We run a team in indoor robot-combat events and need a new machine for the middle weight class. It is a radio-driven combat robot with a chainsaw as its weapon.

1. Quantity: one robot a year.
2. Weight: no more than 54.4 kg ready to fight, cables included.
3. Size at the start of a bout, standing at rest: no more than 1,250 mm long, 600 mm wide and 1,100 mm high.
4. Driving: at least 2 m/s on a flat hall floor, and it must turn on the spot.
5. Saw: at least 300 mm of free cutting bar, with a chain speed of at least 10 m/s.
6. Attack: by radio, bring the tip of the saw to between 150 and 400 mm above the floor, pointing forward, and withdraw it again, each within 2 s. It must not go to the attack by itself in normal braking.
7. Strength: the saw's tip takes 500 N, the robot's whole grip on the floor, end-on or in the plane of the cut.
8. Endurance: a 3-minute bout at rated load. Supply is 24 V, to suit our charger, at 2,000 W.
9. Control: our four-channel handset. If the signal is lost, power to wheels and saw is cut within 0.5 s.
10. Hand stop: positively held both on and off, and worked with the hand at least 150 mm from the chain.
11. Batteries come out between bouts without stripping anything else off the robot.
12. Surroundings: dry halls, flying chips, knocks from other machines, and no exhaust fumes.

The maker is a general prototype shop with sheet-metal, welding, machining and plastics work in house. Casting, moulding, forging, gear cutting, heat treatment, 3D printing and electronics assembly can be bought in, as can catalogue parts.

---

## What the limits ask for

I size everything at 54.4 kg, on two 200 mm wheels. The hard combination is a long saw, a short starting length and almost no weight to spare. Places below are from the middle of the axle.

| Choice | Option | Result |
|---|---|---|
| Bringing the saw to the attack | Saw fixed low | Always at the attack: the tip can't be withdrawn |
| | Powered arm hinged at the sprocket | Must resist 500 N × 0.436 m = 218 N m, 7.5 times a drive gearmotor's peak, with more weight |
| | **Whole body rocks about the axle** | No extra actuator; 1,096 mm long at rest |
| Saw power | Petrol engine | Exhaust fumes |
| | 24 V brushed motor | At the drive motors' ratio, 182 W from 2.15 kg, the 590 W needed at the sprocket puts about 7 kg out in front |
| | **120 V universal motor and inverter** | 1.7 kg in front; the 5.4 kg inverter helps balance at the back |
| Wheel mounting | On the gearmotor's 12.7 mm shaft | 1.8 m/s, and the gearbox takes every knock |
| | **Own 20 mm axle, chain-driven** | 2.3 m/s; knocks bypass the gearbox |

## Rocking instead of lifting

At rest the body leans back 5° on a tail castor, with the bar 57° above level. Reverse acceleration rocks it 44° forward onto a nose castor. The bar then points 13° above level, its nose 270 mm above the floor. The tray's front corner clears the floor by about 9 mm.

The batteries sit 220 mm behind the axle: 11.2 kg × 0.22 m = 2.5 kg m, against about 5.6 kg × 0.44 m = 2.5 kg m for the saw. The inverter adds tail weight. I estimate the centre of gravity at 44 mm behind the axle and 320 mm above the floor. The nose drops above 9.81 × 44/320 = 1.3 m/s².

- Braking ramp, 2 s: 2.3/2 = 1.15 m/s², so the saw stays up from that speed. Unloaded, the motors may reach 174 × 29/19 = 266 rpm, or 3.5 m/s, and 1.8 m/s² would drop it. The ramp must be lengthened to more than 3.5/1.3 = 2.7 s, and set by the measured top speed.
- Reverse ramp, 1.2 s: 2.3/1.2 = 1.9 m/s², so it comes down.
- Forward has no ramp. Nose down, the centre of gravity is 121 mm ahead and 289 mm up, so lifting starts at 9.81 × 121/289 = 4.1 m/s².

## Wheels that take knocks

Each 24 V gearmotor gives 10 N m at its rated 174 rpm, and a peak of 29 N m when stalled. A 19:15 chain step raises the speed to 220 rpm, or 2.3 m/s. Each wheel gets 7.9 N m rated and 23 N m peak. The peak push is 2 × 23/0.1 = 460 N, or 8.5 m/s², against the 4.1 needed to start righting.

With three times its share of the weight, a wheel loads the axle with 800 N at 66 mm from the outer bearing: 53 N m, or 67 MPa in 20 mm. A 12.7 mm shaft would see 262 MPa. Two 6004 bearings sit in a housing on a 5 mm steel hanger. The gearmotor slides in slots to tension its chain.

## A saw that can snag

The 16,000 rpm motor drives the sprocket through 17:51 teeth. At 5,333 rpm, seven teeth and 9.32 mm pitch, the chain runs at 5,333/60 × 14 × 0.00932 = 11.6 m/s. Rated torque at the sprocket is 1.05 N m and peak 3 N m.

A snag would shock the gears, so a disc spring clamps the gear between two greased bronze discs. With friction of about 0.075, it slips at 2 × 0.075 × 2,620 N × 0.015 m ≈ 6 N m. The bar slides 15 mm forward to take up chain wear. An eccentric on the saw shaft pumps oil only while the chain runs.

## Landing on the nose

The 3 mm folded bracket cannot carry the landing alone. An 8 mm doubler in 7075 spreads the saw and castor loads to its cheeks, and acts as the landing spring. Its screws stand back from the cheeks' ends, leaving the arms free to bend. I estimate up to 430 MPa in it at full reverse, still to be tested. Yield is about 500 MPa, so the notches at its holes and the fatigue of repeated landings must be worked out first. Two steel ties hold the bed's root, and a cross tube backs the heels of the cheeks.

## Frame and armour

The frame is 20 × 20 × 1.5 mm tube, 410 mm wide and 280 mm high. Bolts through tubes clamp on welded sleeves, so they cannot crush the wall. Panels are 2 mm aluminium. A second skin of 1.2 mm over the sides would stop more, but it adds 0.8 kg that the weight limit has no room for. The front is only 1 mm, because the saw bracket shields it.

At one robot a year nothing justifies tooling.

| Pieces | Material | Process and what it asks |
|---|---|---|
| 15 frame tubes | S235 | Sawn, jig-drilled, welded; straight cuts |
| Hangers; bed ties | S355, 5 mm; S235, 4 mm | Laser-cut; ties folded; welded |
| Tray, battery box, panels, deck | 5052, 1–2 mm | Laser-cut; folds at 2 mm inside radius |
| Saw bracket | 5052, 3 mm | One folded blank; 4 mm radii |
| Doubler, lever | 7075 | Laser-cut, tapped |
| Top rails | S235 tube, 25 × 1.2 | One bend each |
| Hubs, housings; axles | 6061; C45 | Turned, then milled |
| Gear case, motor plate, sprocket cover | 6061 | Milled from both sides |
| Pinion, gear, saw shaft | 42CrMo4 | Turned, cut, hardened, ground |
| Bar laminations, clutch washer | 450 HB wear steel | Laser-cut flat |
| Motor and switch covers, hood, radio box | PA12 | Powder-printed; 2.5 mm walls |
| Mast tube; electrics shelf | PVC; ABS | Sawn pipe; laser-cut sheet |

Tyres, castors, chains, sprockets, bearings, motors, inverter and all electrics but the timers' board are bought.

## Power and ways to stop

Two 12 V, 18 Ah batteries feed a 200 A fuse, a pull-out plug and a 250 A contactor through 35 mm² cable. Rated current is 2 × 18 A for the drives plus 48 A for the inverter: 84 A, or 2,016 W. Three minutes take 4.2 Ah.

Two timers watch the radio pulses, and either opens the contactor after 0.2 s. A long lever works the isolator in the contactor's coil circuit, and an index plunger locks it on and off. A servo pushes a rod to start the saw, so a bent rod leaves it off.

Leads pass the deck and rear panel through grommets; the 120 V cords enter the hood and motor cover through glands. The four thin leads between deck and shelf have plugs and slack, so with the rails off and the 120 V cords undone the deck can stand beside the body.

## Assembly and service

Weld and paint the frame, then fit tray, drives, wheels and electrics. Add the front panel, the bracket with its doubler and castor, then the bench-built saw. Side panels, the wired deck, rear panel, rails and inverter follow. The battery box goes in last, with the robot on its nose: four screws and a plug release it. The rear two screws come out; the front two sit in keyholes and are only loosened by four turns.

Outside the arena the robot rests nose down, with a scabbard over the bar and an 80 mm hardwood block under the bed, just behind the saw's foot. On its castor the bed lies about 74 mm up there, so the block lifts the castor clear of the floor.

## Check against the brief

1. One a year: met; no dedicated tooling.
2. 54.4 kg: missed on the present sum. My overall estimate is 50 kg, but the pieces add up to about 53.7 kg before cables, even with a single skin on the sides. That leaves 0.7 kg, and the heavy leads alone hold about 0.8 kg of copper. Once cables and saw brake are weighed, the excess must come off the steel frame, whose strength then has to be worked out again.
3. Starting size: met, 1,096 × 538 × 981 mm against 1,250 × 600 × 1,100; the bar's take-up adds less than 15 mm.
4. Driving: met by calculation, 2.3 m/s against 2, with separately driven wheels.
5. Saw: met, 355 mm of bar beyond the case against 300, and 11.6 m/s against 10.
6. Attack: tip height met, 270 mm, between 150 and 400. Lowering is estimated at 1.3 s; raising has little margin on a slippery floor. Both times are to be tested. Ramped braking keeps the saw up by a small margin from 2.3 m/s, but not from the unloaded top speed until the ramp is lengthened; hitting a wall, or a slope of more than 7°, can drop it, and backing off at full stick always does. With the saw up, 54.4 × 9.81 × 44/981 = 24 N at the top tips it onto whoever stands in front, so outside the arena it rests nose down on its block. It is raised only at its starting place, with nobody in front. After a bout it is let down from behind before anyone steps in front.
7. 500 N at the tip: to be tested as a whole. With the bar fully forward, it sees 500 × 363 mm/1,370 mm³ = 132 MPa. A sideways 500 N would give about 1,770 MPa and bend it. The brief asks for no sideways load, but a bent bar can throw its chain: whether the team will carry spare bars or wants a thicker one is still to be asked.
8. Endurance: 24 V and 2,016 W are met on ratings; battery sag is to be tested.
9. Control: the handset's four channels are enough: two for the wheels, one for the saw and one that holds the contactor. Signal loss: 0.2 s timers plus contactor release, against 0.5 s, to be tested. The saw has no brake and coasts. It needs one that works without power, since a hand may reach for the stop lever meanwhile; the stopping time is to be tested, and the braking margin worked out again with the brake's weight in front.
10. Hand stop: locked both ways, met. The knob is about 180 mm from the chain at its nearest, but a hand round it uses up most of the 30 mm to spare: to be tested, and the knob moved outward if 150 mm isn't kept. So is the switch's spindle, which a 200 N pull against the "off" stop loads sideways with 200 × 272/50 = 1,090 N.
11. Batteries: met; the tail castor comes away with their box, and the robot rests nose down on its block meanwhile. In plain holes the last screw would drop over 11 kg on hands or feet, so the front two holes are keyholes. Nose down they slope by 39°, and the box hangs on the screw heads until it is pushed 10 mm back, uphill, and lowered. The plus lead across the batteries has 5.5 mm of room behind it, so it must give about 4.5 mm against the rubber blocks: to be tested, and the blocks narrowed if it doesn't.
12. Surroundings: no exhaust, met; resistance to knocks is to be tested, and so is the effect of chips, which can enter by the cooling windows in the tray's floor. The nose castor may see 2 to 3.3 kN against its 600 N rating, so it can break on landing: a castor rated for that load, or a softer landing, must come before release. It may be cracked after a bout, so the block under the bed carries the nose while the batteries are out.

## Not yet fit for the pits

The model that follows lacks four things yet: the saw brake, the lighter frame, a nose castor fit for its landings and the longer braking ramp. The first holds up its release because people can get hurt, the second because the robot would be turned away at the scales, the third because the castor could fail in its first bout, the fourth because the saw could drop in normal braking. The hardwood block and the scabbard are loose gear and are not drawn in it, but the robot must not leave the shop without them.

design.py (build123d, millimetres) builds the pieces and their assembly, and ends with product, the parts list, where each made piece names the folder of its shop programs. Its other words: bodies: what moves as one, the first standing still; joins: how the copies of a body hold; joints: a tree, each at 0 in the pose drawn; flexible: thin and springy; stops: copies that meet at the end of a range; loops: pins that close a linkage; couples: gears, screws, belts and cables; followers: pushed along until they touch; rolls: how it runs on the floor; rocks: how it rocks; cables: drawn only; order: each copy with the way it comes from, and how far; show: about six seconds of the product at work; along: threaded on before the wire is fixed; in_place: wound, tied or threaded where it sits; yearly: how many are made in a year; spec: the ratings, loads, sizes and flows of such a product; drives: what moves each axis; tools: tool points with their payload. Part 1 of 6:

FILE: design.py
import math

from build123d import *


# Places are given in the body: from the middle of the axle, x forward, y to the left, z up.
LEAN = 5  # at rest the body leans back on its tail castor
M3_CLEAR, M4_CLEAR, M5_CLEAR, M6_CLEAR, M8_CLEAR, M10_CLEAR = 3.4, 4.5, 5.5, 6.6, 8.5, 11
M3_COARSE = 3.6  # the smallest hole that the laser cuts in the shelf
PILOT_29, PILOT_42 = 2.3, 3.3  # pilot holes for tapping screws
SKIN, PLATE = 2, 3  # aluminium sheet; the thinner is bent at an inside radius of its thickness
PLATE_R = 4  # inside radius of bends in the thicker sheet
SHELL = 2.5  # wall of the printed covers
GLAND_NUT, LAMP_NUT, BUTTON_NUT = (16, 1.5, 19, 2.8), (10, 1, 14, 3), (7, 0.75, 10, 2)  # thread, pitch, hexagon, height
GLAND_BOSS, GLAND_SPOT, GLAND_WALL, LAMP_BOSS = 30, 24, 3, (20, 8)
PRESS = 0.02  # seats of bearings and dowels are this much under size
SEAT_OVER, SMALL_SEAT_OVER = 0.01, 0.005  # shafts are m5 in their bearings, and k5 in the smallest
KEY_PLAY = 0.06  # keyways in hubs are D10
PRINT_PLAY = 0.2  # a side, where a printed piece fits another

# Frame of square tube
TUBE, TUBE_WALL, TUBE_R = 20, 1.5, 3
FRAME_W = 410
FRAME_LOW, FRAME_TOP, MID_Z = 130, 410, 268
FRAME_FRONT, FRAME_REAR = 220, -213  # the rear end at the top
RAKE = 9  # the rear posts lean forward
SIDE_Y = (FRAME_W - TUBE) / 2
LOW_Z, TOP_Z = FRAME_LOW + TUBE / 2, FRAME_TOP - TUBE / 2
FRONT_X = FRAME_FRONT - TUBE / 2
TOP_CROSS_X, REAR_CROSS_X = -135, -231
RIVET_HOLE, RIVET_HEAD = 7, 1  # M5 rivet nuts; what they carry lies on their heads
SLEEVE_D, SLEEVE_HOLE, POST_SLEEVE_WALL, RAIL_SLEEVE_WALL = 10, 10.2, 1.5, 2  # bolts through tubes clamp on welded sleeves
SLEEVE_SINK = 12  # takes the weld, which is dressed flush

# Armour
PANEL_LOW, PANEL_TOP = 128, FRAME_TOP + RIVET_HEAD + SKIN
PANEL_LOW_X, PANEL_TOP_X = (-262, 236), (-218, 219)
PANEL_Y = FRAME_W / 2 + RIVET_HEAD
PANEL_LIP = 22
SIDE_BOLTS_X = (-178, 123)
EAR_TOP, EAR_W = 434, 40  # the front panel rises beside the top rails
FRONT_T = 1  # the saw bracket is its armour
REAR_H, REAR_SCREWS = 192, (35, 103, 133, 178)  # down the rear posts
REAR_VENTS, REAR_VENTS_S = (60, 6, 20, 9), 50  # length, width, pitch, count
REAR_GROMMETS = {"battery plus": (108, -50), "battery minus": (108, -112), "inverter plus": (22, -168), "inverter minus": (54, -168)}  # down the posts, y
DECK_W, DECK_Z = FRAME_W - 4, PANEL_TOP + SKIN
DECK_SCREWS_X = (-185, 0, 175)
LUG_SHEET, LUG_REACH = 0.8, 16  # crimped ring terminal
GROMMET_HOLE, GROMMET_BORE, GROMMET_OD, GROMMET_LIP = 20, 16, 26, 1.5  # the leads pass with their lugs and plugs on
CHARGE_AT = (0, 100)  # the radio's battery is charged here

# Cradle
TRAY_X, TRAY_W, TRAY_LOW, TRAY_TOP = (-179, 178), 360, 27, 126
FLOOR_WINDOW, FLOOR_WINDOWS_X, TRAY_LIP = (118, 300, 15), (-88, 88), 20  # cooling air comes in here; the battery box closes the back above the lip
POST_X, POST_W, POST_T, POST_BOLTS_Z = 165, 25, 4, (52, 88)

# Battery box. It holds the batteries on every side at the very back, where they balance the saw, and drops out with them
BATTERY_L, BATTERY_W, BATTERY_H = 181, 77, 167  # standard 12 V 18 Ah block
BATTERY_X, BATTERY_POLE, BATTERY_NOTCH = -220.5, (24, 78), 14
BAY_L, BAY_W, BAY_FLOOR, BAY_SCREWS_X = BATTERY_W + 1, 2 * BATTERY_L + 1, TRAY_LOW + SKIN, (-240, -200)
BAY_KEYHOLE, BAY_SLIDE = 10.5, 10  # the loosened front screws hold the box until it is pushed back this far, over their heads
PAD_FREE, PAD_T = 6, 4  # the box's screws squeeze the foam under the batteries by a third
BATTERY_TOP = BAY_FLOOR + PAD_T + BATTERY_H
BAY_BACK_TOP = BATTERY_TOP - 4
BLOCK_L, BLOCK_W, BLOCK_H, BLOCK_Y = 60, 18, 16, 70  # rubber blocks under the rear cross tube hold the batteries down
POLE_FUSE, POLE_FUSE_H = 20, 8  # the main fuse stands on the plus pole
MAIN_PLUG_L, MAIN_PLUG_W, MAIN_PLUG_H, MAIN_PLUG_NOSE, MAIN_PLUG_PITCH = 80, 55, 25, 27, 28  # each half of the 175 A battery plug
MAIN_PLUG_AT, MAIN_PLUG_STUD_X, STUD_HOLE = (28, 110), -35, 6  # y and z of its middle on the box's back
WEDGE_L, WEDGE_W, WEDGE_SCREWS = 80, 60, 26  # the tail castor's block under the box

# Wheel drive. Heights along the axle count outward from the hanger's inner face.
TYRE_D, TYRE_W, TYRE_SEAT, BEAD_W = 200, 50, 100, 36
TYRE_GRIP = 0.5  # the rim stretches and pinches the bead by this much a side
HANGER_Y, HANGER_T, HANGER_W, HANGER_TOE_W, HANGER_DROP = TRAY_W / 2, 5, 112, 50, 38
DRIVE_Z = 90.3  # the gearmotor's shaft above the axle, for a chain of 36 pitches
GEARMOTOR_BOLTS, GEARMOTOR_SHAFT, GEARMOTOR_HOLE = (84, 44), 12.7, 24  # its screws stand outside the chain, where a spanner reaches them behind the wheel
CHAIN_TAKE_UP = 3  # the gearmotor slides in slots to set its chain
GEARBOX_D, GEARBOX_DEEP, WORM_AT, CAN_D, CAN_X = 84, 62, (38, -39), 76, (-50, -158)
CAN_POLE = (-143, 12)
AXLE_D, AXLE_FREE, AXLE_HEAD, AXLE_END = 20, 19.97, 26, 73  # axle
WHEEL_BEARING, WHEEL_BEARING_Z = (20, 27, 42, 12), (-47, -9)  # 6004: bore, inner ring, outside, width
HOUSING_D, HOUSING_END, HOUSING_FLANGE, HOUSING_FLANGE_T = 52, -52, 78, 10
HOUSING_SPIGOT, HOUSING_NOSE, HOUSING_LIP, HOUSING_BOLTS = 48, 5.5, 37, (56, 28)
CIRCLIP_GROOVE, CIRCLIP_T, CIRCLIP_GROOVE_W = 44.5, 1.75, 1.85  # DIN 472, 42 mm
SPACER_D, SPACER_BORE, SPACER_EDGE = 26, 20.2, 0.3
CHAIN_Z, WHEEL_Z = 17, 63
AXLE_KEY, AXLE_KEY_Z, AXLE_KEY_SEAT, AXLE_KEY_TOP = (6, 36), 34, 6.5, 12.8  # DIN 6885
MOTOR_KEY, MOTOR_KEY_Z, MOTOR_KEY_SEAT, MOTOR_KEY_TOP = (4, 16), 24, 3.85, 8.15
RIM_D, RIM_LIP, DISH_D, DISH_FLOOR, HUB_BOSS = 112, 4, (88, 96), 65, 36
RIBS, RIB_W, RIB_H, RIB_R, RIB_COLLAR = 4, 3, 7, 4.5, 41  # ribs in the dish
RING_SCREWS_R, RING_THREAD = 31, (4.2, 14, 5, 11)  # the inner rim is screwed to the spokes
SPOKE_W, SPOKE_D, SPOKE_DEEP = 10, 90, 16  # the hub is hollow behind that rim
HUB_CAP_D, HUB_CAP_H, HUB_CAP_FLOOR = 34, 14, 4

# Saw bracket. Its bed runs up from the foot of the front panel.
BED_ANGLE, BED_W, BED_START, BED_L, BED_WIDE_L, BED_TIP_W = 43, 300, 3, 522, 323, 88
BED_ROOT = (226, 130)
FLANGE_X = FRAME_FRONT + FRONT_T
FLANGE_Z, BRACKET_BOLTS_Z = (158, 345), (175, 235, 295, 332)
CHEEK_PEAK, CREASE_REAR, CREASE_RISE, CREASE_ANGLE = (398, 421), (266, 369), 14, 10
NOSE_CASTOR_S = 468
TIE_Y, TIE_W, TIE_T, TIE_FOOT, TIE_BOLT_S, TIE_END_S = 125, 36, 4, 22, 28, 40  # two steel ties hold the bed's root to the frame
DOUBLER_T, DOUBLER_HALF = 8, ((506, 32), (322, 142.5), (180, 142.5), (180, 126), (292, 86))  # carries the saw and the nose castor's load to the cheeks, and springs when the nose lands
DOUBLER_WINDOWS = (((324, -34), (324, -96), (428, -34)), ((324, 4), (324, 96), (416, 40), (416, 4)))  # on either side of the saw's foot
DOUBLER_SCREWS_S, DOUBLER_SCREWS_Y = (190, 276, 292), 135  # they stand back from the cheeks' ends
FOOT_T, FOOT_W, FOOT_EDGE, FOOT_SCREWS_S, FOOT_SCREWS_Y = 12, 28, 11, (312, 360, 422), -18  # three M8 screws clamp bed, doubler and foot to the gear case

# Saw. Its sizes count from the sprocket: x along the bar, y across it, z from the gear case's open side.
SAW_AT, SAW_ANGLE = (437, -3.5, 447), 52
CASE_FACE, CASE_PAD, CASE_ROUND, CASE_BACK_R = 32.5, 37.5, 4, 56
CASE_OUTLINE = ((21, 72), (102, 60), (104, 40), (94, 28), (94, -22), (62, -33), (61, -58))  # from the top round the front
CASE_SPIKE_S, CASE_HEEL_S = 446, 300  # where its sole ends along the bed
PAD_X, PAD_W = (42, 88), 42
GEAR_MODULE, PINION_TEETH, GEAR_TEETH, BACKLASH = 1.5, 17, 51, 0.1
MOTOR_ANGLE = 169
GEAR_CENTRES = GEAR_MODULE * (PINION_TEETH + GEAR_TEETH) / 2
MOTOR_AT = (GEAR_CENTRES * math.cos(math.radians(MOTOR_ANGLE)), GEAR_CENTRES * math.sin(math.radians(MOTOR_ANGLE)))
GEAR_ROOM_D, GEAR_ROOM_DEEP, PINION_ROOM_D, PINION_ROOM_DEEP = 84, 21, 34, 26
GREASE_AT = (-50, 15)  # a bright screw behind the sprocket cover plugs the gears' grease hole
OIL_ROOM = ((23, 46), (23, 65), (84, 55), (84, 26), (46, 18), (40, 32))  # 55 ml, filled with the saw down
REAR_ROOM = ((-100, -6), (-100, 27), (-86, 48), (-70, 57), (-70, -33), (-86, -25))  # these rooms lighten the head
TOP_ROOM = ((-43, 30), (-43, 62), (-28, 63), (-16, 52), (-16, 43))
FRONT_ROOM, FRONT_ROOM_DEEP = ((47, 3), (81, 3), (88, -19), (58, -29), (41, -24)), 12
FRONT_BOSS, LID_ROOM_DEEP = 46, 7
ROOM_DEEP, ROOM_R = 29, 5.5
CASE_SCREWS = ((-9, 58), (94, 50), (49, -36), (14, -56), (-50, -34), (-50, 54), (88, 0))
CASE_DOWELS, DOWEL_D, DOWEL_L, DOWEL_DEEP = ((-34, -44), (93, 34)), 5, 16, 10
GASKET_FREE, GASKET_T, LID_T = 0.8, 0.65, 10  # the gasket as cut and as squeezed
LID_FACE = -GASKET_T - LID_T
FRONT_BEARING, BACK_BEARING, SHAFT_SEAL = (17, 22.8, 35, 10), (10, 15.1, 26, 8), (10, 22, 7)  # 6003, 6000 and lip seal
BACK_DEEP, SEAL_DEEP, SEAL_GRIP = 8.2, 7.3, 0.2
FRONT_SEAT, BACK_SEAT, LEAD_IN = FRONT_BEARING[2] - PRESS, BACK_BEARING[2] + PRESS, 0.4  # the front bearing locates the shaft; the back one slides in its seat
SHAFT_EXIT, BACK_RELIEF, RELIEF_DEEP = 30, 20, 0.5
STUD_THREAD, CASE_THREAD, SOLE_THREAD = (6.8, 21, 8, 16), (4.2, 15, 5, 12), (6.8, 18, 8, 14)  # drill, its depth, thread, its depth
FILLER_THREAD, MOTOR_SINK = (16, 1.5, 12), (10, 5.5)
GEAR_Z, PINION_Z, PINION_HUB, PINION_END, PINION_SCREW_Z = (2, 14), (1, 15), 20, 22, 18.5
PINION_KEY, PINION_KEY_Z, PINION_KEY_SEAT, PINION_KEY_TOP = (3, 16), 11, 3.2, 6.4  # DIN 6885
ROOT_R = 0.8  # no sharp corner beside the hardened teeth
SHAFT_STEP, SHAFT_TIP, SHAFT_END = 14, 12, 48.5
SPLINE_D, SPLINE_ROOT, SPLINE_W, SPLINE_Z, SPLINES = 16.8, 13.4, 3.4, (34.5, 44), 7  # mini seven-spline rim drive
CLIP_GROOVE, CLIP_T, CLIP_D, CLIP_WASHER = 9, 1.1, 18.5, (12.2, 24, 1.2)  # DIN 6799

# Slip clutch. A disc spring of 2620 N squeezes the gear's web between two greased bronze discs: it slips at 6 N m, twice the motor's peak
CLUTCH_D, CLUTCH_BORE, CLUTCH_JOURNAL, CLUTCH_HOLE, CLUTCH_FLANGE_T = 40, 20, 19.96, 20.2, 2.5
GEAR_WEB, GEAR_RECESS_D, FRICTION_T, CLUTCH_WASHER_D, CLUTCH_WASHER_T = 3.5, 62, 0.5, 42, 2
SPRING_BORE, SPRING_T, SPRING_SET = 20.4, 1.5, 1.8  # DIN 2093 B 40: the nut squeezes it from its free height of 2.65
CLUTCH_NUT_D, CLUTCH_NUT_H, CLUTCH_PITCH = 32, 6, 1  # DIN 981 KM 4
TAB_SEAT, TAB_SEAT_Z, TAB_SEAT_FLOOR = (4, 15), 4.5, 8  # the washer's tab turns with the shaft and keeps the drag off the nut
FLANGE_FACE = GEAR_Z[1] + FRICTION_T
WASHER_FACE = GEAR_Z[1] - GEAR_WEB - FRICTION_T - CLUTCH_WASHER_T
CLUTCH_START = WASHER_FACE - SPRING_SET - CLUTCH_NUT_H

# Oil pump. An eccentric on the shaft works its plunger: about 8 ml a minute while the chain runs, and none at rest
CAM_D, CAM_THROW, PUMP_ANGLE, PUMP_Z = 21.4, 0.3, 12, 19
PUMP_D, PUMP_R, PUMP_PORTS_R, PLUNGER_D, PLUNGER_L, PLUNGER_WAY = 8, (46, 92), (50.5, 57.5), 2, 38, 5  # R: from the shaft; the ports are inlet and outlet
PUMP_NOSE_D, PUMP_NOSE_R = 4.8, 24  # its nose reaches in over the gear and guides the plunger close to the eccentric
OIL_INLET, OIL_DUCT_W, OIL_DUCT_L, OIL_DUCT_DEEP = 3, 6, 14, 4  # leads from the tank's lowest corner to the pump

# Bar, chain and covers
RIM_SPROCKET_D, RIM_SPROCKET_W = 35, 8.5  # 3/8 inch, seven teeth
BAR_SIDE_T, BAR_CORE_T, BAR_GROOVE, CHAIN_GAUGE = 1.2, 1.35, 6.5, 1.27  # the core is ground to thickness, which gives the drive links their play
BAR_T = 2 * BAR_SIDE_T + BAR_CORE_T
BAR_Z = CASE_PAD + BAR_T / 2
BAR_TAIL, BAR_NOSE_X, BAR_NOSE_R, BAR_CROWN_R = 26, 436, 23.5, 1750  # the rivets run round the nose on the pitch circle of nine teeth
STUDS_X, STUD_L, STUD_DEEP = (56, 80), 40, 14
BAR_TAKE_UP = 15  # the bar slides this far forward to keep the chain tight as it wears
BAR_SLOT_X, BAR_SLOT_W, BAR_EYE_X, BAR_EYE_D = (STUDS_X[0] - BAR_TAKE_UP, 121), 8.3, 374, 6
TENSION_HOLE, TENSION_PIN, TENSION_DEEP, TENSION_SLOT = 6, 8, 14.5, (58, 78)  # chain tensioner; its screw is threaded up to the head
TENSION_AT = (TENSION_SLOT[1] - BAR_TAKE_UP, -13)
TENSION_Z, TENSION_SLOT_W = CASE_PAD - 10, TENSION_PIN + 0.4
OIL_GROOVE_X, OIL_GROOVE_W, OIL_GROOVE_DEEP = (48, 62), 2.5, 1  # feeds the bar over its whole take-up
OIL_HOLE_AT, OIL_HOLE, OIL_WAY = (OIL_GROOVE_X[0], 17.5), 4, 2
NOSE_TEETH, NOSE_HUB_D, NOSE_RIVETS_R, NOSE_RIVET, NOSE_SINK = 9, 22, 6, 3, 4.6  # the rivets are countersunk and lie flush
NOSE_TIP_R, NOSE_ROOT_R, NOSE_ROOM_R, CORE_END = 26, 17.3, 28.3, 23
NOSE_PLAY = 0.12  # the nose sprocket is this much thinner than the chain's gauge, so its teeth run free between the tie straps
SAW_CHAIN_LINKS, SAW_CHAIN_PITCH, STRAP_H, CUTTER_H = 55, 9.32, 6.6, 11.5  # saw chain sold as 3/8 inch has a true pitch of 0.367 inch, unlike roller chain
CATCHER_AT, CATCHER_D, CATCHER_L = (33, -41), 6, 24  # this pin stops a thrown chain
COVER_OUTLINE = ((-42, -28), (-42, 28), (-16, 46), (66, 48), (91, 20), (91, -23), (56, -27), (54, -52), (-16, -48))
COVER_INSIDE = ((-60, -10), (-38, -10), (-38, 26), (-15, 42), (110, 42), (110, -70), (-60, -70))  # open underneath, where the chips fall out
COVER_Z, COVER_ROOM, COVER_R = (CASE_FACE + 0.5, 53), 50, 10
COVER_ROUND = 2
FILLER_X, FILLER_Z, FILLER_TILT, OIL_CAP_D, OIL_CAP_H = 36, 14, 8.4, 32, 36
OIL_VENT, OIL_VENT_BORE, OIL_VENT_DEEP, VENT_VALVE_L = 1.5, 6, 36, 10  # a one-way valve lets air into the tank and no oil out
CAP_SEAL, CAP_SEAL_T = (16, 22, 1.5), 1.2  # as sold and as squeezed
MOTOR_COVER_D, MOTOR_COVER_L, MOTOR_COVER_R = 104, 125, 14
MOTOR_LUGS_R, MOTOR_LUGS, MOTOR_LUG_T = 59, (62, 280, 325), 5
MOTOR_GLAND_ANGLE, MOTOR_GLAND_Z, MOTOR_GLAND_R = 185, 66, 54

# Top rails and inverter
RAIL_D, RAIL_WALL, RAIL_Y, RAIL_Z, RAIL_R = 25, 1.2, 140, 446, 50
RAIL_FRONT, RAIL_KNEE, RAIL_LEG, RAIL_RAKE = 236, -222, 285, 20
PLUG_HEAD, PLUG_DEEP, PLUG_SKIN, PLUG_RIB = 4, 13, 1.6, (1.2, 0.9)
SADDLE_W, SADDLE_T, SADDLE_RISE = 22, 15, 4
BRACE_W, BRACE_R = 54, 11
INVERTER_L, INVERTER_H, INVERTER_W, INVERTER_DROP = 250, 88, 330, 42
INVERTER_BOLTS, FIN_H, FIN_PITCH = (50, 215), 6, 9
INVERTER_FAN, INVERTER_POLES, INVERTER_OUTLET = (170, 43), ((26, 56), (62, 54)), (60, 44)

# Mast
MAST_X, MAST_D, MAST_WALL, MAST_SEAM, MAST_TOP = 25, 100, 3, 685, 746
MAST_CAP_D, MAST_CAP_H, MAST_SPIGOT = 103, 12, 15
MAST_WINDOW, MAST_WINDOW_Z, MAST_WINDOW_ANGLE = 25, 526, -45
SOCKET_H, SOCKET_FOOT, SOCKET_LUG_W, SOCKET_LUGS_R, SOCKET_LUGS = 62, 4, 18, 57, (45, 135, 225, 315)
CLINCH_HOLE = 5.4  # the socket is screwed to M4 self-clinching nuts, so it lifts off the radio's battery
MAST_SCREW_Z, TAB_W, TAB_H, TAB_FOOT = 466, 16, 68, 22
BOX_L, BOX_W, BOX_H, BOX_LUGS_Y = 66, 48, 54, 30
BUTTON_R, BUTTON_Z, BUTTON_BOSS, BUTTON_L = 36, 521, 18, 9.5  # the radio's switch faces the mast's window, just behind it
PACK_L, PACK_W, PACK_Y = 52, 29, 14  # the radio's battery
FOAM_T = 2  # tape under the receiver and its battery

# Hood, switch box, lever and trigger
HOOD_X, HOOD_Y, HOOD_H, HOOD_ROUND, HOOD_CHIN = (138, 318), (-88, 38), 106, 14, 62
HOOD_LUGS, LUG_D, LUG_T = ((160, -95), (190, -95), (131, -20)), 14, 4
HOOD_GLAND, HOOD_LAMP, HOOD_CORD = (292, 474), (303, -20), (-58, 433)
LINK_HOLE, LINK_HOLE_D = (195, 440), 12  # the switch wires cross here
STRIP_AT, STRIP_HOLES = (188, -25), 56
EARTH_AT, SWITCH_EARTH = (188, -72), (172, 474)  # earth studs on bare spots of the deck and the switch plate
SWITCH_Y, SWITCH_NEAR_Y = 104, 44
SWITCH_OUTLINE = ((88, 490), (132, 494), (236, 553), (298, 548))  # its top, from back to front
SWITCH_FOOT_X, SWITCH_FOOT, SWITCH_FOOT_SCREWS = (88, 214), 24, (98, 194)
SWITCH_SCREWS = ((160, 432), (250, 545), (288, 432))
LEVER_AT, LEVER_ANGLE, LEVER_L, LEVER_W, LEVER_T, LEVER_EYE = (118, 463), 38, 322, 14, 6, 28
LEVER_HOOK, LEVER_HOOK_ANGLE, LEVER_SWING = 20, -112, 90
KNOB_D, KNOB_L = 18, 24
ISOLATOR_W, ISOLATOR_DEEP, ISOLATOR_NECK, ISOLATOR_SQUARE, ISOLATOR_SCREWS, ISOLATOR_POLES = 40, 30, 22, 8, 14, 4  # it carries only the control current
LOCK_R, LOCK_BOSS, LOCK_GAP, LOCK_HOLE = 34, 20, 1, 5.2  # an index plunger locks the lever to the switch plate, on and off
LOCK_PIN, LOCK_TRAVEL, LOCK_THREAD, LOCK_HEX, LOCK_KNOB = 5, 5, 17, (13, 6), (21, 20)
SOFT_START_AT, SOFT_START_HOLES = (245, 447), 56
LEVER_LIFT = 8
BOBBIN_D, BOBBIN_WAIST, BOBBIN_RIM, BOBBIN_PLAY, BOBBINS_R = 24, 12, 3, 0.5, (65, 50)  # grooved stops take the long lever's force off the isolator
SERVO_AT, HORN_R, HORN_ANGLE, SERVO_SWING = (-170, 462), 20, 120, 60  # the horn pushes to start the saw, so a bent rod leaves it off
SERVO_BRACKET_X, SERVO_BRACKET_TOP, SERVO_FOOT, SERVO_FOOT_SCREWS = (-193, -127), 486, 24, (-183, -158)
PIVOT_D, PIVOT_L, PIVOT_HEAD, PIVOT_THREAD, PIVOT_NECK = 6, 40, (10, 4.5), (5, 9.5), (3.86, 2.4)  # ISO 7379
LINK_Y, LINK_T = SWITCH_Y - PIVOT_L + 0.2, 4
ROD_D, ROD_Y, ROD_R, ROD_LEG, ROD_THREAD = 4, LINK_Y - 6.5, 6, 18, 7.5
TRIGGER_AT, TRIGGER_ARM, TRIGGER_TOE, TRIGGER_REST, TRIGGER_HUB = (240, 503), 36, 13, -16, 12
MICROSWITCH_AT = (216, 487.3)
GROMMETS = {"isolator": (LEVER_AT[0], 87), "servo": (128, -112), "radio": (MAST_X, -22), "lamp": (160, 12)}

# Shelf with the electrics, behind the axle
SHELF_X, SHELF_T, SHELF_SCREWS_X = (-208, 0), 5, (-195, -20)
SHELF_Z = MID_Z + TUBE / 2 + RIVET_HEAD + SHELF_T
UNIT_EAR = 4
CONTROLLERS_AT, CONTROLLER_HOLES, CONTROLLER_POLES = ((-42, -141), (-42, 141)), 68, (28, 12)
CONTACTOR_AT, CONTACTOR_HOLES, CONTACTOR_POLES, COIL_POLES = (-145, -50), 72, 40, 13
FUSE_BLOCK_AT, FUSE_BLOCK_HOLES, FUSE_BLOCK_POLES = (-135, 38), 70, (30, 18)
CONTROL_FUSE_AT, CONTROL_FUSE_HOLES, CONTROL_FUSE_POLES = (-190, 0), 50, 14
BUS_AT, BUS_HOLES, BUS_PITCH = (-145, -112), 110, 20
BOARD_AT, BOARD_L, BOARD_W, BOARD_R, BOARD_T, BOARD_HOLES, BOARD_LIFT = (-145, 130), 110, 76, 3, 1.6, (100, 66), 8
BOARD_PLUGS = {"J1": (-36, 29), "J8": (-20, 29), "J3": (-8, 29), "J2": (22, 29), "J4": (-30, -31), "J5": (-8, -31), "J6": (6, -31), "J7": (22, -31)}

# Saw motor
SAW_MOTOR_D = 88  # stator diameter, the first two digits of the usual size code
SAW_MOTOR_F = 75  # stator width across its two flats, and the bridges' length
SAW_MOTOR_STACK = 30  # stator stack height, the last two digits
SAW_MOTOR_BORE = 48  # stator bore
SAW_MOTOR_NOSE = 27  # mounting face to the stack
SAW_MOTOR_L = 99  # mounting face to the rear bridge's back
SAW_MOTOR_ARM = 26  # bridge width
SAW_MOTOR_SHAFT = 10  # shaft diameter
SAW_MOTOR_E = 32  # shaft length from the mounting face
SAW_MOTOR_FLAT = 9  # shaft thickness at its flat
SAW_MOTOR_MX = 66  # mounting holes' spacing across the flats
SAW_MOTOR_MY = 17  # mounting holes' other spacing
SAW_MOTOR_MS = 5  # thread of the four holes
SAW_MOTOR_DEEP = 10  # their depth
SAW_MOTOR_SPIGOT, SAW_MOTOR_SPIGOT_H = 18, 2.2  # centres it in the motor plate

# The inverter's fan
FAN_S = 80  # side of the square frame
FAN_T = 25  # depth of the frame
FAN_P = 71.5  # pitch of the four screw holes
FAN_HOLE = 4.3  # screw hole
FAN_FL = 4  # thickness of each of the two flanges
FAN_BORE = 76.4  # air duct's inner diameter
FAN_HUB = 35  # rotor hub's diameter
FAN_BLADES = 7  # blades
FAN_ARMS = 4  # struts that hold the motor
FAN_ARM = 3  # depth of the struts
FAN_WIRE = 1.4  # lead's outer diameter

# Trigger servo
SERVO_CL = 40.4  # case length
SERVO_W = 20  # case width
SERVO_EARS = 54.5  # length over the ears
SERVO_ET = 2.5  # ear thickness
SERVO_HX = 49.5  # pitch of the ear holes along the case
SERVO_HY = 10  # pitch of the ear holes across the case; 0 if one hole an ear
SERVO_HOLE = 4.4  # ear hole
SERVO_UP = 10  # case top above the ears' underside
SERVO_DOWN = 26.7  # case bottom below the ears' underside
SERVO_AX = 10.1  # output's axis from the nearer end of the case
SERVO_BOSS = 13  # collar round the output, diameter
SERVO_BH = 1.6  # collar's height
SERVO_GEAR = 10  # second round cover beside the collar, diameter
SERVO_SPLINE = 5.9  # output spline's outer diameter
SERVO_TEETH = 25  # spline teeth
SERVO_SH = 3.8  # spline's height above the collar
SERVO_SCREW = 3  # horn screw's thread
SERVO_WIRE = 1.3  # width of one wire in the flat lead

# Castors
CASTOR_D = 70  # wheel diameter
CASTOR_W = 24  # tread width
CASTOR_H = 86  # total height, floor to plate top
CASTOR_PL = 72  # plate length
CASTOR_PW = 58  # plate width
CASTOR_PT = 2.5  # plate thickness
CASTOR_HX = 56  # bolt holes apart, along the plate's length
CASTOR_HY = 42  # bolt holes apart, along its width
CASTOR_HOLE = 6.6  # bolt hole
CASTOR_OFF = 28  # axle behind the swivel axis
CASTOR_HUB = 28  # hub length, between the fork's legs
CASTOR_AXLE = 6  # axle bolt
CASTOR_T = 2  # fork sheet thickness
CASTOR_RACE = 40  # diameter of the swivel bearing
CASTOR_RH = 8  # height of the swivel bearing

# Trigger switch
MICROSWITCH_L = 27.8  # body length
MICROSWITCH_H = 15.9  # body height
MICROSWITCH_T = 10.3  # body thickness
MICROSWITCH_HOLE = 3.1  # mounting holes
MICROSWITCH_HX = 22.2  # holes' distance along the body
MICROSWITCH_HY = 10.3  # holes' distance across the body
MICROSWITCH_PLUNGER = 6.3  # plunger's place along the body, from its middle
MICROSWITCH_FREE = 10.75  # plunger's top above the body's middle, free
MICROSWITCH_TAB = 4.8  # width of the push-on terminals
MICROSWITCH_TAB_T = 0.5  # terminals' thickness
MICROSWITCH_TAB_L = 8  # terminals' length
MICROSWITCH_HINGE = -11.5  # lever's hinge along the body, from its middle
MICROSWITCH_TILT = 6.89  # lever's slope when free
MICROSWITCH_LEVER = 26  # lever's length from its hinge to its tip or to the roller's axis

# Charge socket
CHARGE_PIN = 2.45  # centre pin
CHARGE_MOUTH = 6.3  # opening for the plug
CHARGE_FLANGE = 13.8  # flange diameter
CHARGE_FLANGE_H = 2  # flange height
CHARGE_NECK = 12  # major diameter of the neck's thread
CHARGE_FLATS = 11  # across the neck's two flats
CHARGE_L = 14  # neck length behind the panel's front
CHARGE_DEEP = 10  # depth that the plug enters
CHARGE_NUT = 14  # nut, across flats
CHARGE_NUT_H = 4.3  # nut height
CHARGE_TAGS = (0, -4, 4)  # solder tags: centre pin, sleeve, switch
CHARGE_TAG = (2.2, 0.4, 4.5)  # tag: width, thickness, length

# Drive sprockets, ISO 606 06B
SPROCKET_PITCH = 9.525  # chain pitch
SPROCKET_ROLLER = 6.35  # chain roller diameter
MOTOR_SPROCKET = (19, 61.8, 38)  # teeth, diameter over the tips, hub diameter
AXLE_SPROCKET = (15, 49.7, 34)  # gives the 2.3 m/s that a burst needs to lift the nose
SPROCKET_T = 5.3  # tooth width
SPROCKET_L = 19  # overall length, teeth and hub
SPROCKET_SCREW_Z = 10  # set screw, from the middle of the teeth

CHAIN_INSIDE, CHAIN_PLATE, CHAIN_H, CHAIN_PIN, CHAIN_W = 5.72, 1.3, 8.26, 3.28, 13.5
CHAIN_WRAP, CHAIN_RUN = (4, 5), 9  # links of each half: on the axle's and the motor's sprocket, and between them

UP = (Align.CENTER, Align.CENTER, Align.MIN)
DOWN = (Align.CENTER, Align.CENTER, Align.MAX)
SIDES = (-1, 1)


def polar(r, angle, about=(0, 0)):
    return about[0] + r * math.cos(math.radians(angle)), about[1] + r * math.sin(math.radians(angle))


def grid(pitch_x, pitch_y):
    return [(i * pitch_x / 2, j * pitch_y / 2) for i in SIDES for j in SIDES]


def facing(point, way, x=None):
    """A place at point, with its z along way."""
    return Plane(origin=point, x_dir=x, z_dir=way).location


def rear_x(z):
    """The frame's rear face at that height."""
    return FRAME_REAR - (FRAME_TOP - z) * math.tan(math.radians(RAKE))


# Where the main parts lie in the body
SIDEWAYS = Rot(90, 0, 0)  # a flat piece drawn in x and z, its thickness toward the right side
BED = Pos(BED_ROOT[0], 0, BED_ROOT[1]) * Rot(0, -BED_ANGLE, 0)
SAW = Pos(*SAW_AT) * Rot(0, -SAW_ANGLE, 0) * SIDEWAYS
REAR = Pos(FRAME_REAR, 0, FRAME_TOP) * Rot(0, RAKE, 0) * facing((0, 0, 0), (-1, 0, 0), (0, 0, -1))  # x down the rear posts, z outward
LEG = Pos(RAIL_KNEE, 0, RAIL_Z) * Rot(0, RAIL_RAKE, 0) * facing((0, 0, 0), (0, 1, 0), (0, 0, -1))  # x down the rails' legs, y backward
INVERTER = LEG * Pos(INVERTER_DROP, RAIL_D / 2)
BODY = Pos(0, 0, TYRE_D / 2) * Rot(0, -LEAN, 0)
SOLE = PLATE + DOUBLER_T + FOOT_T  # the gear case's sole above the bed's underside
SOLE_ENDS = [tuple((SAW.inverse() * BED * Pos(s, 0, SOLE)).position)[:2] for s in (CASE_SPIKE_S, CASE_HEEL_S)]
SOLE_SCREWS = [SAW.inverse() * BED * Pos(s, FOOT_SCREWS_Y, SOLE) for s in FOOT_SCREWS_S]
FILLER = Pos(*CASE_OUTLINE[0]) * Rot(0, 0, -FILLER_TILT) * facing((FILLER_X - CASE_OUTLINE[0][0], 0, FILLER_Z), (0, 1, 0), (1, 0, 0))
BRACE_S = (REAR_SCREWS[1] + REAR_SCREWS[2]) / 2
BRACE_BOLT = Plane(LEG * Rot(90, 0, 0)).intersect(Axis(REAR * Pos(BRACE_S, 0)))  # where the brace's middle meets the leg
BRACE_REACH = (REAR.inverse() * Pos(BRACE_BOLT)).position.Z - RIVET_HEAD - SKIN
NOSE_WHEEL = (BODY * BED * Pos(NOSE_CASTOR_S - CASTOR_OFF, 0, CASTOR_D / 2 - CASTOR_H)).position - BODY.position
TIP = math.floor(math.degrees(math.asin(NOSE_WHEEL.Z / NOSE_WHEEL.length) + math.asin((TYRE_D - CASTOR_D) / 2 / NOSE_WHEEL.length)))  # it tips forward onto the nose castor
TAIL = (BODY * Pos(BATTERY_X, 0, TRAY_LOW)).position
WEDGE_H = TAIL.Z - CASTOR_H
HORN_PIN, TRIGGER_PIN = polar(HORN_R, HORN_ANGLE, SERVO_AT), polar(TRIGGER_ARM, TRIGGER_REST - 90, TRIGGER_AT)
ROD_L = math.dist(HORN_PIN, TRIGGER_PIN)
HORN_SEAT = SERVO_UP + SERVO_BH + SERVO_SH
HORN_TOP = HORN_SEAT + 2.2
SERVO_Y = LINK_Y + HORN_TOP
SERVO_HOLES = [(SERVO_AT[0] + SERVO_CL / 2 - SERVO_AX + x, SERVO_AT[1] + z) for x, z in grid(SERVO_HX, SERVO_HY)]
MICROSWITCH_HOLES = [(MICROSWITCH_AT[0] + s * MICROSWITCH_HX / 2, MICROSWITCH_AT[1] - s * MICROSWITCH_HY / 2) for s in SIDES]
ISOLATOR_HOLES = [(LEVER_AT[0] + s * ISOLATOR_SCREWS, LEVER_AT[1] - s * ISOLATOR_SCREWS) for s in SIDES]
LOCK_HOLES = [polar(LOCK_R, LEVER_ANGLE + swing, LEVER_AT) for swing in (0, LEVER_SWING)]
SOFT_START_BOLTS = [(SOFT_START_AT[0] + s * SOFT_START_HOLES / 2, SOFT_START_AT[1]) for s in SIDES]
BOBBINS = [polar(side * (LEVER_W + BOBBIN_WAIST) / 2, angle + 90, polar(r, angle, LEVER_AT)) for r, angle, side in zip(BOBBINS_R, (LEVER_ANGLE, LEVER_ANGLE + LEVER_SWING), SIDES)]  # on, off
DOUBLER_SCREWS = [(s, k * DOUBLER_SCREWS_Y) for k in SIDES for s in DOUBLER_SCREWS_S]
NOSE_CASTOR_HOLES = [(NOSE_CASTOR_S + x, y) for x, y in grid(CASTOR_HX, CASTOR_HY)]
FOOT_HOLES = [(s, FOOT_SCREWS_Y) for s in FOOT_SCREWS_S]
GEARMOTOR_SCREWS = [(x, DRIVE_Z + y) for x, y in grid(*GEARMOTOR_BOLTS)]
MOTOR_HOLES = [(MOTOR_AT[0] + y, MOTOR_AT[1] + x) for x, y in grid(SAW_MOTOR_MX, SAW_MOTOR_MY)]
MOTOR_LUG_HOLES = [polar(MOTOR_LUGS_R, a, MOTOR_AT) for a in MOTOR_LUGS]
SOCKET_HOLES = [polar(SOCKET_LUGS_R, a, (MAST_X, 0)) for a in SOCKET_LUGS]
MAIN_PLUG_HOLES = [(MAIN_PLUG_AT[0] - MAIN_PLUG_STUD_X, MAIN_PLUG_AT[1] + s * MAIN_PLUG_PITCH / 2) for s in SIDES]
DECK_BOLTS = ([(*p, LUG_T) for p in HOOD_LUGS]
              + [(x, SWITCH_Y + SWITCH_FOOT - 8, PLATE) for x in SWITCH_FOOT_SCREWS] + [(x, SERVO_Y + SERVO_FOOT - 8, SKIN) for x in SERVO_FOOT_SCREWS]
              + [(MAST_X, 8 - MAST_D / 2 - TAB_FOOT, SKIN)] + [(STRIP_AT[0], STRIP_AT[1] + s * STRIP_HOLES / 2, UNIT_EAR) for s in SIDES])  # x, y, thickness of the foot
SHELF_BOLTS = [(x, y + s * pitch / 2) for (x, y), pitch in (*((c, CONTROLLER_HOLES) for c in CONTROLLERS_AT), (CONTACTOR_AT, CONTACTOR_HOLES), (FUSE_BLOCK_AT, FUSE_BLOCK_HOLES),
                                                                  (CONTROL_FUSE_AT, CONTROL_FUSE_HOLES)) for s in SIDES]
SHELF_BOLTS += [(BUS_AT[0] + s * BUS_HOLES / 2, BUS_AT[1]) for s in SIDES]
BOARD_BOLTS = [(BOARD_AT[0] + x, BOARD_AT[1] + y) for x, y in grid(*BOARD_HOLES)]
HUB_START = CHAIN_Z - SPROCKET_T / 2 + SPROCKET_L

# Holes in the frame tubes: place, way in, diameter, depth. Each tube lies along its own x.
RIVET = (RIVET_HOLE, 6)
POST_HOLES = [((x, TUBE / 2, 0), (0, -1, 0), *RIVET) for x in (-POST_X, POST_X)]
LOW_RAIL_HOLES = POST_HOLES + [((x, 0, -TUBE / 2), (0, 0, 1), *RIVET) for x in BAY_SCREWS_X]
TOP_RAIL_HOLES = [((x, 0, TUBE / 2), (0, 0, -1), *RIVET) for x in DECK_SCREWS_X]
MID_RAIL_HOLES = POST_HOLES + [((x, -TUBE / 2, 0), (0, 1, 0), *RIVET) for x in SIDE_BOLTS_X] + [((x, 0, TUBE / 2), (0, 0, -1), *RIVET) for x in SHELF_SCREWS_X]
FRONT_POST_HOLES = [((z, 0, TUBE / 2), (0, 0, -1), SLEEVE_HOLE, TUBE + 5) for z in BRACKET_BOLTS_Z]
FRONT_POST_SINKS = [((z, 0, s * TUBE / 2), (0, 0, -s)) for z in BRACKET_BOLTS_Z for s in SIDES]
REAR_POST_HOLES = [((s, 0, TUBE / 2), (0, 0, -1), *RIVET) for s in REAR_SCREWS]
CROSS_HOLES = [((s * RAIL_Y, 0, TUBE / 2), (0, 0, -1), *RIVET) for s in SIDES]
RAKE_RUN = TUBE / math.cos(math.radians(RAKE))
REAR_POST_ENDS = [(FRAME_TOP - z) / math.cos(math.radians(RAKE)) - TUBE / 2 * math.tan(math.radians(RAKE)) for z in (FRAME_TOP - TUBE, FRAME_LOW + TUBE)]
RAIL_HOLES = ([((x, 0, RAIL_Z + RAIL_D / 2), (0, 0, -1), SLEEVE_HOLE, RAIL_D + 5) for x in (FRONT_X, TOP_CROSS_X)]
              + [(tuple((INVERTER * Pos(s, 0)).position), tuple(-Plane(LEG).y_dir), SLEEVE_HOLE, RAIL_D + 5) for s in INVERTER_BOLTS]
              + [((BRACE_BOLT.X, -RAIL_D / 2, BRACE_BOLT.Z), (0, 1, 0), SLEEVE_HOLE, RAIL_D + 5)])


def other_hand(holes):
    return [((p[0], -p[1], p[2]), (w[0], -w[1], w[2]), d, deep) for p, w, d, deep in holes]


def drill(holes):
    """Takes flat-ended holes out of the piece in hand."""
    for point, way, d, deep in holes:
        add(Solid.make_cylinder(d / 2, deep + 1, Plane(origin=Vector(point) - Vector(way), z_dir=way)), mode=Mode.SUBTRACT)


def blind(place, d, deep, thread=0, thread_deep=0):
    """A drilled hole with its point, going down from place; a thread is drawn at its full size."""
    with BuildPart(mode=Mode.PRIVATE) as hole:
        Cylinder(d / 2, deep, align=DOWN)
        with Locations((0, 0, -deep)):
            Cone(0, d / 2, 0.3 * d, align=DOWN)
        if thread:
            Cylinder(thread / 2, thread_deep, align=DOWN)
    add(hole.part.moved(place), mode=Mode.SUBTRACT)


def fold(edge, width, angle, t, r):
    """Adds a bend to the sheet in hand, and gives the plane of the flange after it.
    edge lies on the sheet's underside, x along the bend and y off the flat; a positive angle folds up."""
    hinge = Axis(edge.from_local_coords((0, 0, t + r if angle > 0 else -r)), edge.x_dir * math.copysign(1, angle))
    end = Face(Wire.make_polygon([edge.from_local_coords((s * width / 2, 0, z)) for s, z in ((-1, 0), (1, 0), (1, t), (-1, t))]))
    revolve(end, hinge, abs(angle))
    turn = lambda v: v.rotate(Axis((0, 0, 0), hinge.direction), abs(angle))
    return Plane(origin=hinge.position + turn(edge.origin - hinge.position), x_dir=edge.x_dir, z_dir=turn(edge.z_dir))


def rim(x, y, angle):
    """The edge of a flat sheet at x, y, with the flange leaving it at that angle from +y."""
    return Plane(Pos(x, y) * Rot(0, 0, angle))


def outline(points, r=0):
    """A face through points, its corners rounded."""
    area = sum(a[0] * b[1] - a[1] * b[0] for a, b in zip(points, [*points[1:], points[0]]))
    with BuildSketch(mode=Mode.PRIVATE) as face:
        Polygon(*(points if area > 0 else points[::-1]), align=None)
        if r:
            fillet(face.vertices(), r)
    return face.sketch


def tab(width, length, r, holes=(), d=0):
    """A flange from y = 0, with round outer corners and holes."""
    with BuildSketch(mode=Mode.PRIVATE) as face:
        Rectangle(width, length, align=(Align.CENTER, Align.MIN))
        fillet(face.vertices().group_by(Axis.Y)[-1], r)
        if holes:
            with Locations(*holes):
                Circle(d / 2, mode=Mode.SUBTRACT)
    return face.sketch


def turned(profile):
    """A solid of revolution about z from (radius, z) points."""
    with BuildPart() as piece:
        with BuildSketch(Plane.XZ):
            add(outline(profile))
        revolve(axis=Axis.Z)
    return piece.part


# ---------------------------------------------------------------- frame

def frame_tube(start, end, holes, start_mitre=0, end_mitre=0):
    """Square tube along x; a mitre moves the cut forward at the top."""
    a, b = (TUBE * math.tan(math.radians(m)) for m in (start_mitre, end_mitre))
    with BuildPart() as tube:
        with BuildSketch(Plane.YZ.offset(start - TUBE)):
            RectangleRounded(TUBE, TUBE, TUBE_R)
            RectangleRounded(TUBE - 2 * TUBE_WALL, TUBE - 2 * TUBE_WALL, TUBE_R - TUBE_WALL, mode=Mode.SUBTRACT)
        extrude(amount=end - start + 2 * TUBE)
        with BuildSketch(Plane.XZ):
            Polygon((start - a, -TUBE), (end - b, -TUBE), (end + b, TUBE), (start + a, TUBE), align=None)
        extrude(amount=TUBE, both=True, mode=Mode.INTERSECT)
        drill(holes)
    return tube.part


TUBES = {  # start, end, holes, mitres
    "Right bottom rail": (rear_x(LOW_Z), FRAME_FRONT, LOW_RAIL_HOLES, RAKE, 0),
    "Left bottom rail": (rear_x(LOW_Z), FRAME_FRONT, other_hand(LOW_RAIL_HOLES), RAKE, 0),
    "Right middle rail": (rear_x(MID_Z) + RAKE_RUN, FRAME_FRONT - TUBE, MID_RAIL_HOLES, RAKE, 0),
    "Left middle rail": (rear_x(MID_Z) + RAKE_RUN, FRAME_FRONT - TUBE, other_hand(MID_RAIL_HOLES), RAKE, 0),
    "Upper rail": (rear_x(TOP_Z), FRAME_FRONT, TOP_RAIL_HOLES, RAKE, 0),
    "Front post": (FRAME_LOW + TUBE, FRAME_TOP - TUBE, FRONT_POST_HOLES, 0, 0),
    "Rear post": (*REAR_POST_ENDS, REAR_POST_HOLES, RAKE, RAKE),
    "Cross tube": (TUBE - FRAME_W / 2, FRAME_W / 2 - TUBE, CROSS_HOLES, 0, 0),  # in the lower three the holes are vents
}


def make_right_bottom_rail():
    return frame_tube(*TUBES["Right bottom rail"])


def make_left_bottom_rail():
    return frame_tube(*TUBES["Left bottom rail"])


def make_right_middle_rail():
    return frame_tube(*TUBES["Right middle rail"])


def make_left_middle_rail():
    return frame_tube(*TUBES["Left middle rail"])


def make_upper_rail():
    return frame_tube(*TUBES["Upper rail"])


def make_front_post():
    with BuildPart() as post:
        add(frame_tube(*TUBES["Front post"]))
        with Locations(*[facing(*sink) for sink in FRONT_POST_SINKS]):
            Cone(SLEEVE_SINK / 2, SLEEVE_HOLE / 2, (SLEEVE_SINK - SLEEVE_HOLE) / 2, align=UP, mode=Mode.SUBTRACT)
    return post.part


def make_rear_post():
    return frame_tube(*TUBES["Rear post"])


def make_cross_tube():
    return frame_tube(*TUBES["Cross tube"])


def make_post_sleeve():
    return sleeve(SLEEVE_D - 2 * POST_SLEEVE_WALL, SLEEVE_D, TUBE, 0)


def make_bed_tie():
    back = PLATE_R * math.tan(math.radians(BED_ANGLE / 2))
    with BuildPart() as tie:
        with BuildSketch():
            with Locations(Pos(-back, 0) * Rot(0, 0, 90)):
                add(tab(TIE_W, TIE_FOOT, 3))
        extrude(amount=TIE_T)
        with BuildSketch(fold(rim(-back, 0, -90), TIE_W, BED_ANGLE, TIE_T, PLATE_R)):
            add(tab(TIE_W, TIE_END_S - back, 10, [(0, TIE_BOLT_S - back)], M6_CLEAR))
        extrude(amount=TIE_T)
    return tie.part

def make_hanger():
    top = FRAME_LOW + TUBE - 5  # leaves a land for the weld
    side = [(HANGER_TOE_W / 2, -HANGER_DROP), (HANGER_W / 2, 0), (HANGER_W / 2, top)]
    with BuildPart() as hanger:
        with BuildSketch():
            add(outline(side + [(-x, y) for x, y in side[::-1]], 8))
            Circle(HOUSING_SPIGOT / 2 + 0.15, mode=Mode.SUBTRACT)
            with Locations(*grid(*HOUSING_BOLTS)):
                Circle(M6_CLEAR / 2, mode=Mode.SUBTRACT)
            with Locations(*GEARMOTOR_SCREWS):
                SlotCenterToCenter(CHAIN_TAKE_UP, M6_CLEAR, rotation=90, mode=Mode.SUBTRACT)
            with Locations((0, DRIVE_Z)):
                Circle(GEARMOTOR_HOLE / 2, mode=Mode.SUBTRACT)
        extrude(amount=HANGER_T)
    return hanger.part


# ---------------------------------------------------------------- battery cradle

def make_tray():
    corner = 2 * SKIN
    length, middle = TRAY_X[1] - TRAY_X[0], sum(TRAY_X) / 2
    wall, foot = TRAY_TOP - TRAY_LOW - corner, TRAY_LOW + corner
    with BuildPart() as tray:
        with BuildSketch():
            with Locations((middle, 0)):
                Rectangle(length - 2 * corner, TRAY_W - 2 * corner)
            with Locations(*[(x, 0) for x in FLOOR_WINDOWS_X]):
                RectangleRounded(*FLOOR_WINDOW, mode=Mode.SUBTRACT)
        extrude(amount=SKIN)
        for s, end_wall in zip(SIDES, (TRAY_LIP, wall)):
            side = fold(rim(middle, s * (TRAY_W / 2 - corner), 90 - 90 * s), length - 2 * corner, 90, SKIN, SKIN)
            with BuildSketch(side):
                Rectangle(length - 2 * corner, wall, align=(Align.CENTER, Align.MIN))
                with Locations((0, corner)):  # runs on to close the corners
                    Rectangle(length, wall - corner, align=(Align.CENTER, Align.MIN))
                with Locations((-s * middle, -foot)):
                    with Locations(*[(x, z) for x in (-POST_X, POST_X) for z in POST_BOLTS_Z]):
                        Circle(M6_CLEAR / 2, mode=Mode.SUBTRACT)
                    with Locations(*GEARMOTOR_SCREWS):
                        SlotCenterToCenter(CHAIN_TAKE_UP, M6_CLEAR, rotation=90, mode=Mode.SUBTRACT)
                    with Locations((0, DRIVE_Z)):
                        Circle(GEARMOTOR_HOLE / 2, mode=Mode.SUBTRACT)
            extrude(amount=SKIN)
            end = fold(rim(middle + s * (length / 2 - corner), 0, -90 * s), TRAY_W - 2 * corner, 90, SKIN, SKIN)
            with BuildSketch(end):
                add(tab(TRAY_W - 2 * corner, end_wall, 5))
            extrude(amount=SKIN)
    return tray.part


def make_cradle_post():
    top = MID_Z + TUBE / 2
    with BuildPart() as post:
        with BuildSketch():
            with Locations((0, (TRAY_LOW + top) / 2)):
                RectangleRounded(POST_W, top - TRAY_LOW, 3)
            with Locations(*[(0, z) for z in POST_BOLTS_Z]):
                Circle(M6_CLEAR / 2, mode=Mode.SUBTRACT)
            with Locations((0, LOW_Z), (0, MID_Z)):
                Circle(M5_CLEAR / 2, mode=Mode.SUBTRACT)
        extrude(amount=POST_T)
    return post.part


WEDGE_SLOPE = Pos(0, 0, WEDGE_H) * Rot(0, -LEAN, 0)  # keeps the swivel upright while the body leans
WEDGE_TAPS = [Pos(*p) * Rot(180, 0, 0) for p in grid(CASTOR_HX, CASTOR_HY)] + [WEDGE_SLOPE * Pos(s * WEDGE_SCREWS, 0) for s in SIDES]
WEDGE_THREAD = (5, 15, 6, 12)


def make_tail_block():
    with BuildPart() as block:
        Box(WEDGE_L, WEDGE_W, 2 * WEDGE_H, align=UP)
        split(bisect_by=Plane(WEDGE_SLOPE), keep=Keep.BOTTOM)
        for place in WEDGE_TAPS:
            blind(place, *WEDGE_THREAD)
    return block.part


def make_battery_box():
    """A hat section across the body; its brims are screwed up under the bottom rails."""
    corner = 2 * SKIN
    wall, heel = FRAME_LOW - RIVET_HEAD - TRAY_LOW - 2 * corner, BAY_W / 2 + corner
    with BuildPart() as box:
        with BuildSketch():
            Rectangle(BAY_L, BAY_W - 2 * SKIN)
            with Locations(*[(s * WEDGE_SCREWS, 0) for s in SIDES]):
                Circle(M6_CLEAR / 2, mode=Mode.SUBTRACT)
        extrude(amount=SKIN)
        for s in SIDES:
            side = fold(rim(0, s * (BAY_W / 2 - SKIN), 90 - 90 * s), BAY_L, 90, SKIN, SKIN)
            with BuildSketch(side):
                Rectangle(BAY_L, wall, align=(Align.CENTER, Align.MIN))
            extrude(amount=SKIN)
            with BuildSketch(fold(Plane(side.location * Pos(0, wall)), BAY_L, -90, SKIN, SKIN)):
                add(tab(BAY_L, FRAME_W / 2 - heel, 4, [(s * (BAY_SCREWS_X[0] - BATTERY_X), SIDE_Y - heel)], M5_CLEAR))
                with Locations((s * (BAY_SCREWS_X[1] + BAY_SLIDE / 2 - BATTERY_X), SIDE_Y - heel)):
                    SlotCenterToCenter(BAY_SLIDE, M5_CLEAR, mode=Mode.SUBTRACT)
                with Locations((s * (BAY_SCREWS_X[1] + BAY_SLIDE - BATTERY_X), SIDE_Y - heel)):
                    Circle(BAY_KEYHOLE / 2, mode=Mode.SUBTRACT)
            extrude(amount=SKIN)
    return box.part


def box_wall(top, holes=()):
    with BuildPart() as wall:
        with BuildSketch():
            with Locations((0, (TRAY_LOW + top) / 2)):
                RectangleRounded(BAY_W + 2 * SKIN, top - TRAY_LOW, 2 * SKIN)
            if holes:
                with Locations(*holes):
                    Circle(STUD_HOLE / 2, mode=Mode.SUBTRACT)
        extrude(amount=SKIN)
    return wall.part


def make_box_front():
    return box_wall(TRAY_TOP)


def make_box_back():
    return box_wall(BAY_BACK_TOP, MAIN_PLUG_HOLES)


def make_battery_pad():
    with BuildPart() as pad:
        with BuildSketch():
            RectangleRounded(BAY_L - 2, BAY_W - 6, 6)
            with Locations(*[(s * WEDGE_SCREWS, 0) for s in SIDES]):  # room for the screw heads
                Circle(7, mode=Mode.SUBTRACT)
        extrude(amount=PAD_FREE)
    return pad.part


def angle_bracket(width, foot, height, t, r, foot_holes, foot_d, upright_holes=(), upright_d=0):
    """An upright at y = 0 to t on a foot that runs toward +y. Holes count from its heel."""
    corner = t + r
    with BuildPart() as bracket:
        with BuildSketch():
            with Locations((0, corner)):
                add(tab(width, foot - corner, 4, [(x, y - corner) for x, y in foot_holes], foot_d))
        extrude(amount=t)
        with BuildSketch(fold(rim(0, corner, 180), width, 90, t, r)):
            add(tab(width, height - corner, 4, [(-x, z - corner) for x, z in upright_holes], upright_d))
        extrude(amount=t)
    return bracket.part


# ---------------------------------------------------------------- wheels

HOUSING_SHOULDER = WHEEL_BEARING_Z[1] + WHEEL_BEARING[3]
HOUSING_OUTSIDE = [(HOUSING_D / 2 - 1, HOUSING_END), (HOUSING_D / 2, HOUSING_END + 1), (HOUSING_D / 2, -HOUSING_FLANGE_T), (HOUSING_FLANGE / 2, -HOUSING_FLANGE_T),
                   (HOUSING_FLANGE / 2, 0), (HOUSING_SPIGOT / 2, 0), (HOUSING_SPIGOT / 2, HOUSING_NOSE - 0.8), (HOUSING_SPIGOT / 2 - 0.8, HOUSING_NOSE)]
HOUSING_SEAT = WHEEL_BEARING[2] - PRESS
HOUSING_INSIDE = [(HOUSING_SEAT / 2 + 0.8, HOUSING_END), (HOUSING_SEAT / 2, HOUSING_END + 0.8), (HOUSING_SEAT / 2, HOUSING_SHOULDER), (HOUSING_LIP / 2, HOUSING_SHOULDER), (HOUSING_LIP / 2, HOUSING_NOSE)]
HOUSING_FLATS = HOUSING_D + 1


def make_bearing_housing():
    with BuildPart() as housing:
        add(turned(HOUSING_OUTSIDE + HOUSING_INSIDE[::-1]))
        with Locations((0, 0, WHEEL_BEARING_Z[0])):
            Cylinder(CIRCLIP_GROOVE / 2, CIRCLIP_GROOVE_W, align=DOWN, mode=Mode.SUBTRACT)
        with Locations(*[(0, s * (HOUSING_FLATS / 2 + 10)) for s in SIDES]):  # flats clear the tray
            Box(HOUSING_FLANGE, 20, HOUSING_FLANGE_T, align=DOWN, mode=Mode.SUBTRACT)
        with Locations(*grid(*HOUSING_BOLTS)):
            Cylinder(3, HOUSING_FLANGE_T, align=DOWN, mode=Mode.SUBTRACT)  # M6
    return housing.part


AXLE_SEAT = AXLE_D + SEAT_OVER
AXLE_OUTSIDE = [(AXLE_HEAD / 2 - 0.5, HOUSING_END), (AXLE_HEAD / 2, HOUSING_END + 0.5), (AXLE_HEAD / 2, WHEEL_BEARING_Z[0]), (AXLE_SEAT / 2, WHEEL_BEARING_Z[0]),
                (AXLE_SEAT / 2, HOUSING_SHOULDER), (AXLE_FREE / 2, HOUSING_SHOULDER + 1), (AXLE_FREE / 2, AXLE_END - 1), (AXLE_FREE / 2 - 1, AXLE_END)]
AXLE_THREAD = (8.5, 28, 10, 22)  # drill, its depth, M10, its depth


def key_seat(key, z, floor):
    """Takes a round-ended key seat out of the shaft in hand, on its +x side."""
    with BuildSketch(Plane.YZ.offset(floor), mode=Mode.PRIVATE) as seat:
        with Locations((0, z)):
            SlotOverall(key[1], key[0], rotation=90)
    extrude(seat.sketch, amount=2 * key[0], mode=Mode.SUBTRACT)


def make_axle():
    with BuildPart() as axle:
        add(turned([(0, HOUSING_END), *AXLE_OUTSIDE, (0, AXLE_END)]))
        blind(Pos(0, 0, AXLE_END), *AXLE_THREAD)
        key_seat(AXLE_KEY, AXLE_KEY_Z, AXLE_KEY_SEAT)
    return axle.part


def sleeve(bore, d, length, edge=SPACER_EDGE):
    with BuildPart() as ring:
        Cylinder(d / 2, length, align=UP)
        if edge:
            chamfer(ring.edges().filter_by(GeomType.CIRCLE), edge)
        Hole(bore / 2)
    return ring.part


BEARING_SPACER_L = WHEEL_BEARING_Z[1] - WHEEL_BEARING_Z[0] - WHEEL_BEARING[3]
